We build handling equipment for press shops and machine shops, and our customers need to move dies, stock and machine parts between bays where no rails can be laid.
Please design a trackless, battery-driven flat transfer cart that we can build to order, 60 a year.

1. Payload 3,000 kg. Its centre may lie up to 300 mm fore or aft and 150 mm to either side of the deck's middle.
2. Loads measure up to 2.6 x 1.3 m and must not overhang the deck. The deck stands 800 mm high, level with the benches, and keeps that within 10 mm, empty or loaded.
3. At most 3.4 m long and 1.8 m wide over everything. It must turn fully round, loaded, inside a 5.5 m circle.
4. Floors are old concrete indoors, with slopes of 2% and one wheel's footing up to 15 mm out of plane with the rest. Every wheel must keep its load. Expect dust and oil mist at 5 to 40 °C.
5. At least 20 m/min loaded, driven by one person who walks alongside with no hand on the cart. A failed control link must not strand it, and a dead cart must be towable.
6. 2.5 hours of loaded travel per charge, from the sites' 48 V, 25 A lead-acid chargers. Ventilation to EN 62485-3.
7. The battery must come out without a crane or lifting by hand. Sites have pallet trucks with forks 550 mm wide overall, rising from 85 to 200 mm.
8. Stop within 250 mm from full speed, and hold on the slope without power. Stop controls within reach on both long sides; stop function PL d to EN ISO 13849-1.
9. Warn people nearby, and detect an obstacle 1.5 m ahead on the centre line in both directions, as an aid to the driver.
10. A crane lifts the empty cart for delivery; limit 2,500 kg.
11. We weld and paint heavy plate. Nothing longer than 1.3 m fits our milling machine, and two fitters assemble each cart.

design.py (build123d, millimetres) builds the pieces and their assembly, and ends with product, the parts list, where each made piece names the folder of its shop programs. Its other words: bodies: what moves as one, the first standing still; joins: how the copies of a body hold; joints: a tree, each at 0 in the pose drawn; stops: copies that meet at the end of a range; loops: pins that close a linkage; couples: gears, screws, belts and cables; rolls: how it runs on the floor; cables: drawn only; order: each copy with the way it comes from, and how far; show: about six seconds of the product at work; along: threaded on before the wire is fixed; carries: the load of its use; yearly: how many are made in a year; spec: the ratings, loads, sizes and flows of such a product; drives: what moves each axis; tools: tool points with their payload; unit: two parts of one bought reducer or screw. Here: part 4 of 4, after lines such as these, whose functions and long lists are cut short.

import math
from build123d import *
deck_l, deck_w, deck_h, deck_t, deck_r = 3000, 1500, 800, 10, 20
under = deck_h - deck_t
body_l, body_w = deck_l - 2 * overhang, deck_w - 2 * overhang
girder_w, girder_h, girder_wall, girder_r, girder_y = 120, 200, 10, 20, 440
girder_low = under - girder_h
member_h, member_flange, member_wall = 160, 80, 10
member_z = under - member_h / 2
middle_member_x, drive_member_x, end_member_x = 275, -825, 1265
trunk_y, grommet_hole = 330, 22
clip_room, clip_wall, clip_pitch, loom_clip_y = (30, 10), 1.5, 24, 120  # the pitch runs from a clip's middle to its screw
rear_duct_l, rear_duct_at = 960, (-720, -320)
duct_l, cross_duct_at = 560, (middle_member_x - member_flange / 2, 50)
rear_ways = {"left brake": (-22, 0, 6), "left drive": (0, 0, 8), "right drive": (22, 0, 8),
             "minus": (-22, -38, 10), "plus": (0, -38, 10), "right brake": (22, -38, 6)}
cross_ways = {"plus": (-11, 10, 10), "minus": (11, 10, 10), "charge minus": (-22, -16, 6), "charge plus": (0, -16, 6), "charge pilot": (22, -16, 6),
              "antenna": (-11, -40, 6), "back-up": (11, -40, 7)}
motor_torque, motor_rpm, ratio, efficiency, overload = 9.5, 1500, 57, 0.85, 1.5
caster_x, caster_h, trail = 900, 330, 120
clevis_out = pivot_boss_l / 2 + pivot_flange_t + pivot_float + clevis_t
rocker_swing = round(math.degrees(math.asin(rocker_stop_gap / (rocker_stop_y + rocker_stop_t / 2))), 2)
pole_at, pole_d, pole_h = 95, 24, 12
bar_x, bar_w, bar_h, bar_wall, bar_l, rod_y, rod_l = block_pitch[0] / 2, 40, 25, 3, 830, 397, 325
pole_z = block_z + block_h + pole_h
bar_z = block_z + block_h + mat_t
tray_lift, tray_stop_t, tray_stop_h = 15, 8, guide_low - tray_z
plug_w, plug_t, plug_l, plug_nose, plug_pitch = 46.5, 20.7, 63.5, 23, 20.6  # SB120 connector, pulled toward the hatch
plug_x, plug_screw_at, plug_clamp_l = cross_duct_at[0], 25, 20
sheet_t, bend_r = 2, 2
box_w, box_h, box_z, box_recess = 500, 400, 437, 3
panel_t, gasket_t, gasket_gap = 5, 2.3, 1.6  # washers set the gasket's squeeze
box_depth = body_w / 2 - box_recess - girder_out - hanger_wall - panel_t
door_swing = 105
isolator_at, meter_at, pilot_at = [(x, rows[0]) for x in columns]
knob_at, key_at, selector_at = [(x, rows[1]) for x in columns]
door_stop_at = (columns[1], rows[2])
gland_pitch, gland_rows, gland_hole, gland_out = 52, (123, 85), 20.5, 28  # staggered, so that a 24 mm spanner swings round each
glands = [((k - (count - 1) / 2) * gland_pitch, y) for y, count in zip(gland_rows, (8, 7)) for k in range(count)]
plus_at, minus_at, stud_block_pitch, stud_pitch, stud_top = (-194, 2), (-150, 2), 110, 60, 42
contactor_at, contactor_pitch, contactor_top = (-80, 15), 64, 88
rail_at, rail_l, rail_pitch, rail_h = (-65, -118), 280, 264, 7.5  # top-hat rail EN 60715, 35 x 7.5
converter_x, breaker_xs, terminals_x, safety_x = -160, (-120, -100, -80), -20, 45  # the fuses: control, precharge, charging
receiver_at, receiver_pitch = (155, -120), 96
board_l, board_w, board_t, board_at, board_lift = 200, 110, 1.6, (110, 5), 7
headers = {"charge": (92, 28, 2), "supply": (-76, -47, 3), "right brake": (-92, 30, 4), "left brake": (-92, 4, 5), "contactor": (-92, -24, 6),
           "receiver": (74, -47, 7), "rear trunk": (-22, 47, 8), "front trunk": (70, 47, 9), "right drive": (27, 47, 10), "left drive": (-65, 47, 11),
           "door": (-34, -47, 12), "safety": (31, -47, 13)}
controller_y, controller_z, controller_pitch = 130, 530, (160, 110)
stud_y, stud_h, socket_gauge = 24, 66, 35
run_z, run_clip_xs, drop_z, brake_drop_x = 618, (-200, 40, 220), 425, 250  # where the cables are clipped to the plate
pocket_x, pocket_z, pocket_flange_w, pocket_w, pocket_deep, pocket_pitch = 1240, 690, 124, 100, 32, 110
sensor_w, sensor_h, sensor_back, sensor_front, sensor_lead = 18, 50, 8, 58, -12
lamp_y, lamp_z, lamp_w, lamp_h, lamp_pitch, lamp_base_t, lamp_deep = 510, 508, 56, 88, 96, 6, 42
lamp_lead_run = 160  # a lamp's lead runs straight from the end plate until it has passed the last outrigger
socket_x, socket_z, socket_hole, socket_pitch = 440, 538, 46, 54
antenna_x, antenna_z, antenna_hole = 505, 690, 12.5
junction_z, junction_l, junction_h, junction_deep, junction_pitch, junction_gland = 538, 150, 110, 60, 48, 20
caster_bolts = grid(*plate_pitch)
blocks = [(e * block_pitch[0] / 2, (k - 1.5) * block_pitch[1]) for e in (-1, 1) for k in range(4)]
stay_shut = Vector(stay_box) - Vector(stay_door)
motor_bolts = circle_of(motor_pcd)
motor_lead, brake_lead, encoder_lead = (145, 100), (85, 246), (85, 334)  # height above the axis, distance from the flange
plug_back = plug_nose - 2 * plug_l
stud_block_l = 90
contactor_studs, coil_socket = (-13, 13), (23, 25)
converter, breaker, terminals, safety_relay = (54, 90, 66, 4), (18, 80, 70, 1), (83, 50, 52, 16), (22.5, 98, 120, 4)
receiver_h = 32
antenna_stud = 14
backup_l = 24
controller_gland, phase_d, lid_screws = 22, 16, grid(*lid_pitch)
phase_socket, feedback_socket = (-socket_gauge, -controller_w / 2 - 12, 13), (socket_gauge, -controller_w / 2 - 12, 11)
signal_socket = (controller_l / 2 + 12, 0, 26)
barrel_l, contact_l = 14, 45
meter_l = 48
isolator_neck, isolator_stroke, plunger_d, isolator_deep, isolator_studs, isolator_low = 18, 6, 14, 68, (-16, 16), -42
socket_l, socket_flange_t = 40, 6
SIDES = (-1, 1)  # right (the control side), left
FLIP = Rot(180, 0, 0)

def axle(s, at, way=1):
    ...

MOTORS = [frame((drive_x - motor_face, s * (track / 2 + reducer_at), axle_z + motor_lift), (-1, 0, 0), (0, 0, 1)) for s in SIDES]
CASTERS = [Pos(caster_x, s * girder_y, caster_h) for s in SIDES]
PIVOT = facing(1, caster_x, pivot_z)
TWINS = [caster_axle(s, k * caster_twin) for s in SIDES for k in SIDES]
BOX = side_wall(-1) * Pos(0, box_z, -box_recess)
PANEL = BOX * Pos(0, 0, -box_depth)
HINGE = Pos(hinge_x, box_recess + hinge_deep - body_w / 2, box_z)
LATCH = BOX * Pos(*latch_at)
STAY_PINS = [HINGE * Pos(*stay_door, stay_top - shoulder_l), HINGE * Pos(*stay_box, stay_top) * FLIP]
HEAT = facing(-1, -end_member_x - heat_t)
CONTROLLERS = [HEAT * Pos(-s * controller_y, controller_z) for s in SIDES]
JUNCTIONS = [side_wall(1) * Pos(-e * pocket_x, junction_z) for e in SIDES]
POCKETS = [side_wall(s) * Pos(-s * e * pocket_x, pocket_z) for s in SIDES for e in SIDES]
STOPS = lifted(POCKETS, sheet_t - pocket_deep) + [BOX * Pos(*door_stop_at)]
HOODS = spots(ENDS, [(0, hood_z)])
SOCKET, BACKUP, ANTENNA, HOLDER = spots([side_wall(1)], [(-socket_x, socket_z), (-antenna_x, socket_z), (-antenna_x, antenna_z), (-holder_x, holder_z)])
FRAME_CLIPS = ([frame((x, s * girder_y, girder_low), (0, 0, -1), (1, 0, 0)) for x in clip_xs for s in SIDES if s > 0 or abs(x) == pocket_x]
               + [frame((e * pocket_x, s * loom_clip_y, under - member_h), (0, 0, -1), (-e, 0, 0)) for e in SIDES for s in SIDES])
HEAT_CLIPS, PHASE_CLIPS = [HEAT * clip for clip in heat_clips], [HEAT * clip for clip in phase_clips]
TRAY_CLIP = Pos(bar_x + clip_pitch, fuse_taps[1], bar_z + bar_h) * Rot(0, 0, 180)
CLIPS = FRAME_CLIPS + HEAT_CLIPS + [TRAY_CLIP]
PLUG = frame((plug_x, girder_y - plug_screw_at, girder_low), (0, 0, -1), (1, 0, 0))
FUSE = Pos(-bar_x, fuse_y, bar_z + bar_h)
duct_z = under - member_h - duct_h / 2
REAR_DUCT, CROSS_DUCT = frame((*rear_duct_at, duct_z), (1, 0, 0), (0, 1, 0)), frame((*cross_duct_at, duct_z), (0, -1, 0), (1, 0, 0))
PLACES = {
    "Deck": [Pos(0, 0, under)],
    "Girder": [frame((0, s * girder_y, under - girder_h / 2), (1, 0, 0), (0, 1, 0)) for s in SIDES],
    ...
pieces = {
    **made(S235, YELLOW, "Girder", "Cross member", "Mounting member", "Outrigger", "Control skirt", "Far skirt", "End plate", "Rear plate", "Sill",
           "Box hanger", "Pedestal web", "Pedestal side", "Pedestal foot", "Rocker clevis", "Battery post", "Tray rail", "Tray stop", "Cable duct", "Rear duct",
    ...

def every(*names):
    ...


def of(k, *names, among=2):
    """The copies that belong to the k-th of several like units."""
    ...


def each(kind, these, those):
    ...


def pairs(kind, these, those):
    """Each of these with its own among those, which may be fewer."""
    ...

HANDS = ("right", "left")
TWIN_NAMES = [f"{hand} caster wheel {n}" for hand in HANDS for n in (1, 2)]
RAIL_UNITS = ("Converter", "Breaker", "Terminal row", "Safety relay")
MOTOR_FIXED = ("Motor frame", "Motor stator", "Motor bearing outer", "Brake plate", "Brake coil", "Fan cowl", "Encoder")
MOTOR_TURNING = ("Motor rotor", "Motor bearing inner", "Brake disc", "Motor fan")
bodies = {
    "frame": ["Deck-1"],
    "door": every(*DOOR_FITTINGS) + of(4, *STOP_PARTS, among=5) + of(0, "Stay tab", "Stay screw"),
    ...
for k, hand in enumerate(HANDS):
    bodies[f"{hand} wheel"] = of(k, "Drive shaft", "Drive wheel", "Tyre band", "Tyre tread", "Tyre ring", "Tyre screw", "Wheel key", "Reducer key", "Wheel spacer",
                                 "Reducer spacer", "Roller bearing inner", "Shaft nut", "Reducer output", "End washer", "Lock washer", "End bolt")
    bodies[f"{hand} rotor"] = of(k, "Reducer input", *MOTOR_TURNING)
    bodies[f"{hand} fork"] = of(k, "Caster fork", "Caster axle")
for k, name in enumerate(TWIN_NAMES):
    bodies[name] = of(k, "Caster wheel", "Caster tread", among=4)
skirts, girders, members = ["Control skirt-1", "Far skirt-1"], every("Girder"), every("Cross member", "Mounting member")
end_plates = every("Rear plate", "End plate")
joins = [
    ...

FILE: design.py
    *each("weld", every("Hinge boss"), ["Box front-1"]), ["Stay tab-1", "Door-1", "weld"], *each("weld", ["Stay tab-2"], ["Seal lip-2", "Seal frame-1"]),
    *pairs("weld", every("Pocket cup"), every("Pocket flange")),
    # Pressed and glued
    *pairs("press", every("Tyre band"), every("Drive wheel")),
    *pairs("press", every("Roller bearing inner"), every("Drive shaft")),
    *pairs("press", every("Housing seal"), every("Bearing housing")), *pairs("press", every("Cover seal"), every("Seal cover")),
    *pairs("press", every("Housing dowel"), every("Pedestal sole")), *pairs("press", every("Torque bush"), every("Torque arm")),
    *pairs("press", every("Pole cap"), every("Battery")), *each("press", every("Rocker bush"), ["Rocker boss-1"]),
    *each("press", every("Blanking plug"), ["Motor controller-2"]),
    *pairs("press", every("Reducer input"), every("Motor rotor")),
    ["Battery plug-1", "Battery socket-1", "press"],
    *each("press", every("Clinch nut"), ["Box shell-1"]), *each("press", every("Standoff"), ["Back panel-1"]),
    *pairs("press", every("Hinge pin"), every("Hinge boss")),
    *pairs("press", every("Trunk grommet"), every("Cross member")[:5]), *pairs("press", every("Lead grommet"), end_plates),
    *each("clamp", every(*RAIL_UNITS), ["Mounting rail-1"]),
    *each("glue", every("Door seal", "Legend plate"), ["Door-1"]), ["Battery mat-1", "Tray pan-1", "glue"], ["Panel gasket-1", "Back panel-1", "glue"],
    ["Battery grid-1", "Battery mat-1", "glue"], *pairs("glue", every("Clamp pad"), every("Clamp bar")),
    *each("glue", every("Duct plug"), ["Cable duct-1"]), *each("glue", every("Rear duct plug"), ["Rear duct-1"]),
    ["Handset-1", "Handset holder-1", "rests"],
    *[join for lens, unit in (("Lamp lens", "Lamp base"), ("Pilot lens", "Pilot lamp"), ("Meter glass", "Battery meter"), ("Sensor window", "Sensor"))
      for join in pairs("glue", every(lens), every(unit))],
]


# ================================================================ axes
def hinge(name, on, moves, place, axis, **more):
    return {"name": name, "type": "hinge", "on": on, "moves": moves, "at": tuple(place.position), "axis": axis, **more}


X, Y, Z = (1, 0, 0), (0, 1, 0), (0, 0, 1)
joints = [
    hinge("door", "frame", "door", HINGE, (0, 0, -1), range=[0, door_swing], after={"latch": 90}, holds_by="hand"),
    hinge("stay", "door", "stay", STAY_PINS[0], Z),
    hinge("latch", "door", "latch", LATCH, Y, range=[0, 90], holds_by=["Latch spindle-1", "Latch plate-1"]),
    {"name": "isolator", "type": "slide", "on": "door", "moves": "isolator knob", "at": tuple(PLACES["Isolator"][0].position), "axis": Y,
     "range": [0, isolator_stroke], "holds_by": ["Isolator plunger-1", "Isolator-1"]},
    hinge("rocker", "frame", "rocker", PIVOT, X, range=[-rocker_swing, rocker_swing], holds_by="load"),
]
for k, (s, hand) in enumerate(zip(SIDES, HANDS)):
    joints += [
        hinge(f"{hand} wheel", "frame", f"{hand} wheel", axle(s, 0), Y),
        hinge(f"{hand} rotor", "frame", f"{hand} rotor", MOTORS[k], X),
        hinge(f"{hand} swivel", "rocker", f"{hand} fork", CASTERS[k], Z),
        *[hinge(TWIN_NAMES[n], f"{hand} fork", TWIN_NAMES[n], TWINS[n], Y) for n in (2 * k, 2 * k + 1)],
    ]
wheel_torque = round(motor_torque * ratio * efficiency)


# ================================================================ cables
def on(place, *points, body="frame"):
    return [(body, (place * Pos(*p)).position) for p in points]


def cable(d, colour, corners):
    """Straight runs between the corners, with bends of a little over three diameters."""
    ways = [(b[1] - a[1]).normalized() for a, b in zip(corners, corners[1:])]
    through = [(*corners[0], ways[0])]
    for (body, corner), before, after in zip(corners[1:], ways, ways[1:]):
        reach = 3.2 * d * math.tan(math.radians(before.get_angle(after)) / 2)
        through += [(body, corner - before * reach, before), (body, corner + after * reach, after)]
    through.append((*corners[-1], ways[-1]))
    through = [p for p, last in zip(through, [None, *through]) if last is None or (p[1] - last[1]).length > 1]
    return {"d": d, "finish": f"{colour} rubber", "through": [[body, [round(v, 2) for v in at], [round(v, 3) for v in way]] for body, at, way in through]}


WORLD = Pos()


def gland(k, rise):
    """From a height above the back panel out through a gland."""
    return on(PANEL, (*glands[k], rise), (*glands[k], -panel_t - gland_out - 20))


def ducted(place, length, way, beyond=26):
    """Through a duct and both its plugs, away from the control box."""
    x, y, d = way
    return on(place, (x, y, length / 2 + 26), (x, y, -length / 2 - beyond))


def to_rear(k, rise, name):
    return gland(k, rise) + ducted(REAR_DUCT, rear_duct_l, rear_ways[name])


def to_far_side(k, rise, name):
    """Beyond the cross duct the cables toward +x turn first."""
    return gland(k, rise) + ducted(CROSS_DUCT, duct_l, cross_ways[name], 28 - cross_ways[name][0] / 4)


def drop(x, y, top, rise):
    """From a terminal on the back panel up to a height."""
    return on(PANEL, (x, y, top), (x, y, rise))


def header(name, rise):
    x, y, pins = headers[name]
    return drop(board_at[0] + x, board_at[1] + y, board_lift + board_t, rise)


def rail_pole(x, unit, pole, end, rise):
    width, length, height, poles = unit
    return drop(x + (pole - (poles - 1) / 2) * width / poles, rail_at[1] + end * (length - 14) / 2, height - 11, rise)


def stud(at, end, rise):
    return drop(at[0], at[1] + end * stud_pitch / 2, stud_top, rise)


def contactor_stud(k, rise):
    return drop(contactor_at[0] + contactor_studs[k], contactor_at[1], contactor_top, rise)


def beside_heat_plate(name, z, height):
    """Where a cable from the rear duct turns along the plate."""
    return on(HEAT, (-rear_duct_at[1] - rear_ways[name][0], z, height))


def motor(k, lead, above):
    """Down into a lead's gland."""
    return on(MOTORS[k], (lead[0] + above, 0, lead[1]), (lead[0], 0, lead[1]))


def down_to_motor(k, socket, height, turn):
    """From a socket under a controller down through its clip."""
    x, low = socket[0], drop_z - controller_z
    return on(CONTROLLERS[k], socket, (x, low + 13, height), (x, low - turn, height))


def pole(e, k, outer, z):
    x, y = e * (bar_x + (pole_at if outer else -pole_at)), blocks[k][1]
    return on(WORLD, (x, y, pole_z), (x, y, z))


def fuse_stud(end, z):
    x, y, top = (FUSE * Pos(0, end * stud_pitch / 2, stud_top)).position
    return on(WORLD, (x, y, top), (x, y, z))


def under_far_girder(x, slot):
    return on(WORLD, (x + slot, girder_y - 40 - slot, clip_z), (x + slot, girder_y + 100, clip_z))


def plug_pole(side, start, end):
    return on(PLUG, *[(side * plug_pitch / 2, y, plug_t / 2) for y in (start, end)])

def pack_lead(side):
    """Through the clip on the clamp bar, then up and back into the plug."""
    return (on(TRAY_CLIP, *[(-6 * side, y, clip_h) for y in (45, -40)]) + on(WORLD, (plug_x + side * plug_pitch / 2, plug_loop, 490))
            + plug_pole(side, PLUG.position.Y - plug_loop, plug_back))


def junction(e, column, row):
    """Out of a gland of a junction box; columns count toward the cart's end."""
    back = -junction_deep - junction_gland
    return on(JUNCTIONS[e > 0], *[(-e * column * junction_pitch, row * junction_pitch / 2, z) for z in (back, back - 20)])


def loom(e, slot, count):
    """From the far side under the far girder, the end member and the near girder, as far as the count of corners goes."""
    under_member = under - member_h - clip_h
    corners = [(520, clip_z), (385, clip_z), (170, under_member), (-170, under_member), (-385, clip_z), (-lamp_y, clip_z)]
    return on(WORLD, *[(e * (pocket_x + slot), y, z) for y, z in corners[:count]])


def door_lead(k, at, deep, d, colour, end):
    """From a device along the door to the hinge, then in a loop to the back panel."""
    x, y = at[0], at[1]
    return cable(d, colour, on(BOX, (x, y, -deep), (x, y, -76 - 6 * k), (-170, y - 12, -76 - 6 * k), body="door")
                 + on(PANEL, (-228, y - 60, loom_h - 6 * k), (-228, -185, loom_h - 6 * k)) + end[::-1])


# Rails: 48 V, 71 A rated and 107 A peak, from eight 6 V blocks by the 100 A fuse on the pack, the plug, the isolator and the contactor to both controllers, in 25 mm2.
#        48 V, 3 A from the isolator by a 6 A fuse and the key's ON contact (the door's red lead) to converter, meter and precharge: with the key off, nothing draws.
#        48 V, 25 A from the charging socket by a 32 A fuse, in 6 mm2. No rail touches the frame.
#        24 V, 4.1 A from the converter, which cuts out under 42 V, to the control board; it feeds safety relay, controllers' logic, receiver, sensors and lamps.
#        5 V, 50 mA from the board's regulator.
# Precharge: the board charges the controllers' capacitors by a relay, 100 ohm and a 2 A fuse, compares bus and pack, and closes the contactor at 95 %.
# Motors: each has three phases in 3 x 10 mm2 from its controller, and its Hall sensors and encoder go back to it in one screened cable.
# Controllers: logic supply, safe torque off, enable, throttle and direction come from the board's drive headers; speed pulses and the ready contact go back in the same cable.
# Stop circuit: each of the five stops and the receiver breaks both input channels of the safety relay; the first also runs through both brakes' release switches
#        and the charging socket's pilot contact. Only the key's start position resets the relay, through the contactor's mirror contact, so a welded contactor bars the start.
#        The relay's three contacts cut, without the processor: the contactor coil (0.4 A) and the precharge relay; both controllers' safe torque off inputs; the brakes.
# Brakes (1.3 A each): fed from that contact through both controllers' ready contacts, so that one trip sets both; each has its own transistor and header.
# Sensors and strobes: by their end's junction box and trunk to the board. Door switches, knob and lamp: by the terminal row to the door header.
# Receiver: by coaxial cable to the antenna on the far skirt; the selector chooses between radio and the handset's cable at the back-up socket.
clip_h = clip_room[1] / 2 + clip_wall
clip_z, loom_h = girder_low - clip_h, box_depth - 76
link_z, fuse_lead_z, plug_loop = pole_z + 35, bar_z + bar_h + stud_top + 35, 610
cables = [
    # Battery
    *[cable(10, "black", pole(e, k, k == 1, link_z) + pole(e, k + 1, k == 1, link_z)[::-1]) for e in SIDES for k in range(3)],
    cable(10, "black", pole(-1, 0, True, link_z) + pole(1, 0, True, link_z)[::-1]),
    cable(10, "red", pole(-1, 3, True, fuse_lead_z) + fuse_stud(-1, fuse_lead_z)[::-1]),
    cable(10, "red", fuse_stud(1, fuse_lead_z + 10) + pack_lead(-1)),
    cable(10, "black", pole(1, 3, True, link_z + 7) + pack_lead(1)),
    cable(10, "red", stud(plus_at, 1, 74) + to_far_side(5, 74, "plus") + plug_pole(-1, plug_clamp_l + 10, 0)),
    cable(10, "black", stud(minus_at, 1, 84) + on(PANEL, (-26, 62, 84), (100, 104, 84)) + to_far_side(6, 84, "minus") + plug_pole(1, plug_clamp_l + 10, 0)),
    *[cable(10, "red", on(BOX * Pos(*isolator_at), (x, isolator_low, -50), (x, low, -50), body="door") + end[::-1])
      for x, low, end in zip(isolator_studs, (-200, -250), (stud(plus_at, -1, 76) + on(PANEL, (-204, -130, 76)), contactor_stud(0, 150) + on(PANEL, (-190, -30, 150), (-190, -160, 167))))],

    # Drives
    *[cable(10, colour, start + to_rear(k, rise, name) + beside_heat_plate(name, controller_z + y, stud_h) + on(CONTROLLERS[0], (7, y, stud_h)))
      for colour, name, start, k, rise, y in (("red", "plus", contactor_stud(1, 120), 9, 120, stud_y), ("black", "minus", stud(minus_at, -1, 86), 8, 86, -stud_y))],
    *[cable(10, colour, on(CONTROLLERS[0], (-7, y, stud_h)) + on(CONTROLLERS[1], (7, y, stud_h))) for y, colour in ((stud_y, "red"), (-stud_y, "black"))],
    *[cable(phase_d, "orange", down_to_motor(k, phase_socket, phase_d / 2 + clip_wall, 66) + motor(k, motor_lead, 58)) for k in (0, 1)],
    *[cable(7, "green", down_to_motor(k, feedback_socket, clip_h, 40) + motor(k, encoder_lead, 25)) for k in (0, 1)],
    cable(8, "grey", header("right drive", 94) + to_rear(2, 94, "right drive") + beside_heat_plate("right drive", duct_z, signal_socket[2])
          + on(CONTROLLERS[0], (signal_socket[0] + 20, 0, signal_socket[2]), signal_socket)),
    cable(8, "grey", header("left drive", 36) + to_rear(1, 36, "left drive") + beside_heat_plate("left drive", duct_z, clip_h)
          + on(HEAT, (265, run_z - 5, clip_h), (-5, run_z - 5, clip_h), (-5, controller_z, signal_socket[2])) + on(CONTROLLERS[1], signal_socket)),
    cable(6, "black", header("right brake", 36) + to_rear(10, 36, "right brake") + beside_heat_plate("right brake", duct_z - 38, clip_h)
          + on(HEAT, *[(brake_drop_x, drop_z + y, clip_h) for y in (35, -45)]) + motor(0, brake_lead, 25)),
    cable(6, "black", header("left brake", 126) + to_rear(0, 126, "left brake") + beside_heat_plate("left brake", duct_z, clip_h)
          + on(HEAT, (280, run_z + 6, clip_h), (-brake_drop_x, run_z + 6, clip_h), (-brake_drop_x, drop_z - 45, clip_h)) + motor(1, brake_lead, 25)),

    # Trunks, charging socket and radio
    *[cable(10, "black", header(name, rise) + gland(k, rise)
            + on(WORLD, (glands[k][0], -trunk_y - 15, box_z + glands[k][1]), (e * 150, -trunk_y, member_z), (last + e * 45, -trunk_y, member_z), (e * 1150, -235, 595))
            + (junction(e, -1, 1) + loom(e, -10, 4))[::-1])
      for e, name, k, rise, last in ((-1, "rear trunk", 3, 40, drive_member_x), (1, "front trunk", 4, 52, caster_x + clevis_out))],
    *[cable(6, colour, start + to_far_side(k, rise, name) + under_far_girder(socket_x, 8 * n) + on(SOCKET, (-8 * n, 0, -socket_l - 70), (-8 * n, 0, -socket_l)))
      for n, colour, name, start, k, rise in ((-1, "black", "charge minus", on(PANEL, (minus_at[0] + 18, minus_at[1] + 30, 28), (-105, 60, 28)), 11, 28),
                                              (0, "red", "charge plus", rail_pole(breaker_xs[2], breaker, 0, -1, 84), 12, 84),
                                              (1, "grey", "charge pilot", header("charge", 30), 7, 30))],
    cable(6, "black", drop(receiver_at[0] - 25, receiver_at[1] - 15, receiver_h, 52) + to_far_side(13, 52, "antenna") + under_far_girder(antenna_x, -6)
          + on(ANTENNA, (0, 0, -90), (0, 0, -antenna_stud))),
    cable(7, "grey", drop(receiver_at[0] + 10, receiver_at[1] - 15, receiver_h, 62) + to_far_side(14, 62, "back-up") + under_far_girder(antenna_x, 6)
          + on(BACKUP, (0, 0, -90), (0, 0, -backup_l))),

    # Inside the control box
    cable(6, "red", rail_pole(breaker_xs[2], breaker, 0, 1, 134) + on(PANEL, (-130, -55, 134), (plus_at[0], -72, 28), (plus_at[0], plus_at[1] - stud_block_l / 2, 28))),
    *[cable(4, "red", rail_pole(breaker_xs[k], breaker, 0, 1, 80) + on(PANEL, *[(contactor_at[0] + contactor_studs[k], contactor_at[1] - y, 78) for y in (30, 6.5)])) for k in (0, 1)],
    cable(4, "red", rail_pole(breaker_xs[0], breaker, 0, -1, 72) + rail_pole(terminals_x, terminals, 0, 1, 72)[::-1]),
    cable(4, "red", rail_pole(terminals_x, terminals, 2, 1, 80) + rail_pole(converter_x, converter, 3, 1, 80)[::-1]),
    cable(4, "black", rail_pole(converter_x, converter, 1, 1, 82) + on(PANEL, (minus_at[0], -58, 82), (minus_at[0], -58, 28), (minus_at[0], minus_at[1] - stud_block_l / 2, 28))),
    cable(4, "black", rail_pole(terminals_x, terminals, 4, 1, 102) + rail_pole(converter_x, converter, 2, 1, 102)[::-1]),
    cable(6, "grey", rail_pole(converter_x, converter, 3, -1, 96) + header("supply", 96)[::-1]),
    cable(4, "red", rail_pole(breaker_xs[1], breaker, 0, -1, 90) + drop(board_at[0] + headers["contactor"][0], board_at[1] + headers["contactor"][1] - 9.5, board_lift + board_t, 90)[::-1]),
    cable(5, "grey", header("contactor", 50) + on(PANEL, (-25, contactor_at[1] + 16, coil_socket[1]),
                                                  (contactor_at[0] + coil_socket[0] + 4, contactor_at[1] + 16, coil_socket[1]))),
    cable(8, "grey", header("door", 112) + rail_pole(terminals_x, terminals, 9, 1, 112)[::-1]),
    cable(8, "grey", header("safety", 134) + rail_pole(safety_x, safety_relay, 2, 1, 134)[::-1]),
    cable(7, "grey", header("receiver", 54) + drop(receiver_at[0] + 28, receiver_at[1], receiver_h, 54)[::-1]),
    *[door_lead(k, at, deep, 5, colour, rail_pole(terminals_x, terminals, 13 - 2 * k, -1, loom_h - 6 * k))
      for k, (at, deep, colour) in enumerate(((meter_at, meter_l, "grey"), (pilot_at, contact_l, "grey"), (knob_at, contact_l, "grey"),
                                              ((key_at[0], key_at[1] + 12), contact_l + sheet_t, "grey"), (selector_at, contact_l + sheet_t, "grey"),
                                              (door_stop_at, contact_l + sheet_t, "grey"), ((key_at[0], key_at[1] - 12), contact_l + sheet_t, "red")))],
]
# From each junction box to its end's stops, lamps and sensor
for n, e in enumerate(SIDES):
    near_stop, far_stop = [on(STOPS[2 * m + n], (0, 0, -sheet_t - contact_l - 40), (0, 0, -sheet_t - contact_l)) for m in (0, 1)]
    near_lamp, far_lamp = [on(WORLD, *[(e * x, s * lamp_y, lamp_z) for x in (body_l / 2 - lamp_lead_run, body_l / 2)]) for s in SIDES]
    cables += [
        cable(6, "yellow", junction(e, 0, -1) + loom(e, -1.5, 6) + near_stop), cable(6, "yellow", junction(e, 0, 1) + far_stop),
        cable(6, "black", junction(e, 1, -1) + loom(e, 5, 6) + near_lamp), cable(6, "black", junction(e, -1, -1) + far_lamp),
        cable(6, "black", junction(e, 1, 1) + loom(e, 11.5, 2) + on(HOODS[n], (0, sensor_lead, -40), (0, sensor_lead, sensor_back))),
    ]


# ================================================================ order of assembly
UP, DOWN, FRONT, BACK, AHEAD, REAR = (0, 0, 1), (0, 0, -1), (0, -1, 0), (0, 1, 0), (1, 0, 0), (-1, 0, 0)


def put(copies, way=None, travel=60):
    return {"put": copies, **({"from": way, "travel": travel} if way else {})}


def bring(copies, *path):
    """Several straight moves, told from the copies' place outward."""
    return {"put": copies, "path": path}


def aside(name, *steps):
    return {"group": name, "steps": flat(steps)}


def group(name, way, travel, *steps):
    """Built aside, then put in as one."""
    return [aside(name, *steps), put([f"@{name}"], way, travel)]


def flat(steps):
    return [s for step in steps for s in (flat(step) if isinstance(step, list) else [step])]


def outward(place, local=(0, 0, 1)):
    return [round(v, 3) for v in (place * Pos(*local)).position - place.position]


def singly(name, k=0, among=1, travel=60):
    """Each copy comes along its own axis."""
    return [put([copy], outward(PLACES[name][int(copy.rpartition("-")[2]) - 1]), travel) for copy in of(k, name, among=among)]


def drive_steps(k):
    s, hand = SIDES[k], HANDS[k]
    out, inward = (0, s, 0), (0, -s, 0)

    def housing(n, way):
        h = 2 * k + n
        return [group(f"{hand} housing {n + 1}", way, 320, put(of(h, "Bearing housing", among=4)),
                      put(of(h, "Housing seal", among=4), way), singly("Housing nipple", h, 4), singly("Relief valve", h, 4)),
                put(of(h, "Roller bearing inner", "Roller bearing outer", among=4), way, 280)]

    return [
        group(f"{hand} drive", DOWN, 500,
              put(of(k, "Drive shaft")), put(of(k, "Wheel key"), UP),
              group(f"{hand} drive wheel", out, 220, put(of(k, "Drive wheel")), put(of(k, "Tyre band", "Tyre tread"), out, 130),
                    put(of(k, "Tyre ring"), out), put(of(k, "Tyre screw"), out)),
              put(of(k, "Wheel spacer"), out, 100), housing(1, out), put(of(k, "Shaft nut"), out), put(of(k, "Blind cover"), out),
              put(of(2 * k + 1, "Cover screw", among=4), out),
              housing(0, inward), put(of(k, "Reducer spacer"), inward, 270),
              group(f"{hand} seal cover", inward, 270, put(of(k, "Seal cover")), put(of(k, "Cover seal"), out)),
              put(of(2 * k, "Cover screw", among=4), inward), put(of(k, "Reducer key"), UP),
              group(f"{hand} sole", UP, 120, put(of(k, "Pedestal sole")), put(of(k, "Housing dowel"), DOWN)),
              put(of(k, "Housing washer"), DOWN), put(of(k, "Housing bolt"), DOWN, 80)),
        put(of(k, "Sole washer"), DOWN), put(of(k, "Sole bolt"), DOWN, 90), bring(of(k, "Sole nut"), (0, 0, 30), (0, -s * 320, 0), (0, 0, -400)),
    ]


def gearmotor_steps(k):
    s, hand = SIDES[k], HANDS[k]
    out, inward = (0, s, 0), (0, -s, 0)
    return [
        aside(f"{hand} gearmotor",
              put(of(k, "Reducer case", "Reducer output", "Reducer input")), put(of(k, *MOTOR_FIXED, *MOTOR_TURNING), (-1, 0, 0), 80),
              [bring([copy], (-30, 0, 0), (0, 2 * y, 2 * x)) for copy, (x, y) in zip(of(k, "Motor screw"), motor_bolts)],
              group(f"{hand} torque arm", out, 60, put(of(k, "Torque arm")), put(of(k, "Torque bush"), out)), put(of(k, "Arm screw"), out)),
        bring([f"@{hand} gearmotor"], (0, -s * 200, 0), (0, 0, -500)),
        put(of(k, "End washer"), inward), put(of(k, "Lock washer"), inward), put(of(k, "End bolt"), inward),
        bring(of(k, "Anchor spacer"), (0, 0, 80), (0, -s * 330, 0), (0, 0, -600)),
        [bring(of(k, name), (0, -s * 290, 0), (0, 0, -500)) for name in ("Anchor washer", "Anchor bolt")],
    ]


def caster_steps(k):
    return [
        put(of(k, "Caster plate", "Caster fork", "Caster axle", "Caster wheel", "Caster tread"), DOWN),
        put(of(k, "Caster washer"), UP), put(of(k, "Caster bolt"), UP, 80),
        [bring([copy], (0, 0, -22), (0, 0.8 * y, 0)) for copy, (x, y) in zip(of(k, "Caster nut"), caster_bolts)],
    ]


def clip_steps(places, way):
    """The clips at these places, then their screws."""
    numbers = [k for k, place in enumerate(CLIPS + PHASE_CLIPS) if place in places]
    return [put([copies[k] for k in numbers], way) for copies in (every("Cable clip", "Motor cable clip"), every("Clip screw"))]


def stop_steps(k):
    way = outward(STOPS[k])
    return [put(of(k, "Stop button", "Stop mushroom", among=5), way), put(of(k, "Stop contact", among=5), [-v for v in way])]


order = flat([
    put(["Deck-1"]), put(girders, DOWN), put(members, DOWN, 220), put(every("Rocker clevis"), DOWN, 300),
    put(every("Cable duct", "Rear duct"), DOWN, 220), put(every("Outrigger"), DOWN, 220),
    singly("Rear plate"), singly("End plate"), singly("Control skirt"), singly("Far skirt"),
    [put(of(k, "Lifting lug"), (0, s, 0), 260) for k, s in enumerate(SIDES)],
    [put(of(k, "Tow eye"), (e, 0, 0)) for k, e in enumerate(SIDES)],
    put(["Sill-1"], BACK), put(every("Box hanger"), DOWN, 300),
    [group(f"{hand} pedestal", DOWN, 720, put(of(k, "Pedestal foot")), put(of(k, "Pedestal side"), UP), put(of(k, "Pedestal web"), UP, 360))
     for k, hand in enumerate(HANDS)],
    put(every("Battery post"), DOWN), put(every("Tray rail"), DOWN), put(["Tray stop-1"], DOWN),

    singly("Trunk grommet", travel=30), singly("Lead grommet", travel=30), clip_steps(FRAME_CLIPS, DOWN), singly("Junction box", travel=100), put(every("Junction screw"), BACK),
    [put([copy], outward(place, (0, 0, way)), 30) for name, place in (("Duct plug", CROSS_DUCT), ("Rear duct plug", REAR_DUCT)) for copy, way in zip(every(name), (1, -1))],
    put(["Heat plate-1"], DOWN, 600), bring(every("Heat plate screw"), (-60, 0, 0), (0, 0, -800)), clip_steps(HEAT_CLIPS + PHASE_CLIPS, REAR),
    drive_steps(0), drive_steps(1), gearmotor_steps(0), gearmotor_steps(1),
    group("rocker", DOWN, 700,
          put(["Rocker beam-1"]), put(every("Caster pad"), DOWN), put(every("Rocker stop"), UP), put(every("Rocker gusset"), UP, 160),
          put(["Rocker boss-1"], AHEAD, 180), singly("Rocker bush"), caster_steps(0), caster_steps(1)),
    bring(["Rocker pin-1"], (240, 0, 0), (0, 0, -600)), bring(["Pin keeper-1"], (0, 0, 12), (60, 0, 0), (0, 0, -600)),
    bring(every("Keeper screw"), (60, 0, 0), (0, 0, -600)),

    group("control box", FRONT, 340,
          put(["Box shell-1"]), put(every("Clinch nut"), FRONT),
          group("seal frame", FRONT, 60, put(["Seal frame-1"]), put(["Seal lip-1"], FRONT), put(["Seal lip-2"], FRONT),
                put(["Stay tab-2"], DOWN)),
          [group(name, way, 40, put(of(k, "Box cap")), put(of(k, "Hinge boss"), back))
           for k, (name, way, back) in enumerate((("box bottom", DOWN, UP), ("box top", UP, DOWN)))],
          put(["Box front-1"], FRONT), put(["Hinge washer-1"], UP),
          group("door", FRONT, 120,
                put(["Door-1"]), put(["Stay tab-1"], BACK), put(["Door stay-1"], UP), put(["Stay screw-1"], UP),
                put(["Door seal-1"], BACK, 80), put(every("Legend plate"), FRONT),
                put(every("Latch plate", "Latch spindle"), FRONT), put(["Latch nut-1"], BACK),
                put(every("Isolator", "Isolator plunger"), BACK), put(every("Isolator screw"), FRONT), put(["Isolator knob-1"], FRONT),
                put(every("Battery meter", "Meter glass"), FRONT), put(["Meter nut-1"], BACK),
                put(every("Pilot lamp", "Pilot lens"), FRONT), put(every("Speed pot", "Speed knob"), FRONT), put(every("Panel nut"), BACK),
                put(every("Key switch", "Switch key"), FRONT), put(every("Selector", "Selector handle"), FRONT), put(every("Switch contact"), BACK),
                stop_steps(4)),
          put(["Hinge pin-1"], DOWN), put(["Hinge pin-2"], UP), bring(["Stay screw-2"], (0, 0, -15), (0, 220, 0)),
          bring(["Latch cam-1"], (0, 40, 0), (-60, 0, 0), (0, 200, 0)), put(["Cam screw-1"], BACK, 220),
          group("back panel", BACK, 120,
                put(["Back panel-1"]), put(["Panel gasket-1"], FRONT), put(every("Gasket washer"), FRONT),
                put(every("Standoff"), BACK), put(every("Gland"), BACK), put(every("Gland nut"), FRONT),
                put(["Mounting rail-1"], FRONT), put(every("Rail screw"), FRONT),
                [bring([copy], (rail_at[0] + rail_l / 2 + 50 - x, 0, 0), (0, -90, 0))
                 for copy, x in zip(every(*RAIL_UNITS), (converter_x, *breaker_xs, terminals_x, safety_x))],
                put(every("Plus bar", "Minus bar", "Contactor", "Receiver"), FRONT), put(every("Unit screw"), FRONT),
                put(["Control board-1"], FRONT), put(every("Board screw"), FRONT)),
          put(every("Panel screw"), BACK)),
    put(every("Box screw"), BACK),

    [[group(f"stop pocket {k + 1}", outward(place), 110, put(of(k, "Pocket flange", among=4)), put(of(k, "Pocket cup", among=4), outward(place * FLIP)), stop_steps(k)),
      put(of(k, "Pocket screw", among=4), outward(place))] for k, place in enumerate(POCKETS)],
    [[group(f"sensor {k + 1}", (e, 0, 0), 60, put(of(k, "Sensor bracket")), put(of(k, "Sensor", "Sensor window"), (0, e, 0)), put(of(k, "Sensor screw"), (0, -e, 0))),
      put(of(k, "Bracket screw"), (e, 0, 0), 80), put(of(k, "Sensor hood"), (e, 0, 0), 80), put(of(k, "Hood screw"), (e, 0, 0), 80),
      [put(of(2 * k + n, "Lamp base", "Lamp lens", among=4), (e, 0, 0)) for n in (0, 1)], put(of(k, "Lamp screw"), (e, 0, 0))] for k, e in enumerate(SIDES)],
    put(every("Charging socket", "Antenna", "Backup socket", "Handset holder"), BACK), put(every("Socket screw", "Holder screw"), BACK),
    put(every("Antenna nut", "Backup nut"), FRONT), bring(["Handset-1"], (0, 0, 80), (0, 80, 0)),

    put(every("Motor controller"), REAR, 240), put(every("Controller screw"), REAR, 240), put(every("Blanking plug"), BACK, 30),
    put(every("Controller lid"), REAR, 140), put(every("Lid screw"), REAR, 140), put(["Rear hatch-1"], REAR), put(of(1, "Hatch screw"), REAR),

    put(["Battery socket-1"], DOWN), put(every("Plug screw"), DOWN),
    aside("battery",
          put(["Tray pan-1"]), put(every("Tray bearer"), UP), put(every("Weld nut"), UP, 80), put(every("Tie rod"), UP), put(every("Rod foot nut"), UP, 340),
          put(["Battery mat-1"], UP, 340), put(["Battery grid-1"], UP, 340), put(every("Battery"), UP, 340), put(every("Pole cap"), UP),
          [group(f"clamp bar {k + 1}", UP, 60, put(of(k, "Clamp bar")), put(of(k, "Clamp pad"), DOWN)) for k in (0, 1)],
          put(every("Rod washer"), UP), put(every("Rod nut"), UP), put(["Main fuse-1"], UP), put(every("Fuse screw"), UP), clip_steps([TRAY_CLIP], UP)),
    bring(["@battery"], (0, 0, tray_lift), (0, 1250, 0)), put(every("Tray washer"), UP), put(every("Tray bolt"), UP),
    put(["Battery plug-1"], BACK, 300), put(["Battery hatch-1"], BACK), put(of(0, "Hatch screw"), BACK),
])

payload = 3000
product = {
    "name": "Trackless electric transfer cart, 3 t",
    "yearly": 60,
    "pieces": pieces,
    "bodies": bodies,
    "joins": joins,
    "joints": joints,
    "stops": [{"joint": "door", "at": door_swing, "between": ["Door stay-1", "Stay screw-2"]}, {"joint": "door", "at": 0, "between": ["Door seal-1", "Seal lip-1"]}]
    + [{"joint": "latch", "at": at, "between": ["Latch spindle-1", "Latch plate-1"]} for at in (0, 90)]
    + [{"joint": "rocker", "at": s * rocker_swing, "between": [stop, girder]} for s, stop, girder in zip(SIDES, every("Rocker stop"), girders)],
    "loops": [{"between": ["stay", "frame"], "type": "slot", "at": tuple(STAY_PINS[1].position), "axis": Z, "along": tuple(stay_shut.normalized())}],
    "couples": [{"follows": f"{hand} rotor", "drive": f"{hand} wheel", "ratio": ratio, "between": of(k, "Reducer input", "Reducer output"), "unit": True}
                for k, hand in enumerate(HANDS)],
    "drives": [{"joint": f"{hand} wheel", "by": of(k, "Motor stator", "Motor rotor"), "rated": wheel_torque, "peak": round(overload * wheel_torque),
                "speed": round(6 * motor_rpm / ratio), "brake": True} for k, hand in enumerate(HANDS)],
    "rolls": {"along": X, "wheels": [*zip([f"{hand} wheel" for hand in HANDS] + TWIN_NAMES, every("Tyre tread", "Caster tread"))]},
    "tools": [{"on": "Deck-1", "at": (0, 0, deck_h), "payload_kg": payload}],
    "carries": [{"on": ["Deck-1"], "newtons": round(9.81 * payload)}],
    "cables": cables,
    "order": order,
    "show": [
        {"move": {"roll": 900}, "seconds": 2.2},
        {"move": {"roll": 680, "right swivel": 180, "left swivel": -180}, "seconds": 1},
        {"move": {"roll": 0}, "seconds": 1.6},
        {"move": {"latch": 90}, "seconds": 0.3},
        {"move": {"door": 95}, "seconds": 1},
    ],
    "spec": {"size": [None, None, deck_h], "grams": 2040000, "volts": 48, "watts": 3000, "run_hours": 2.5},
}
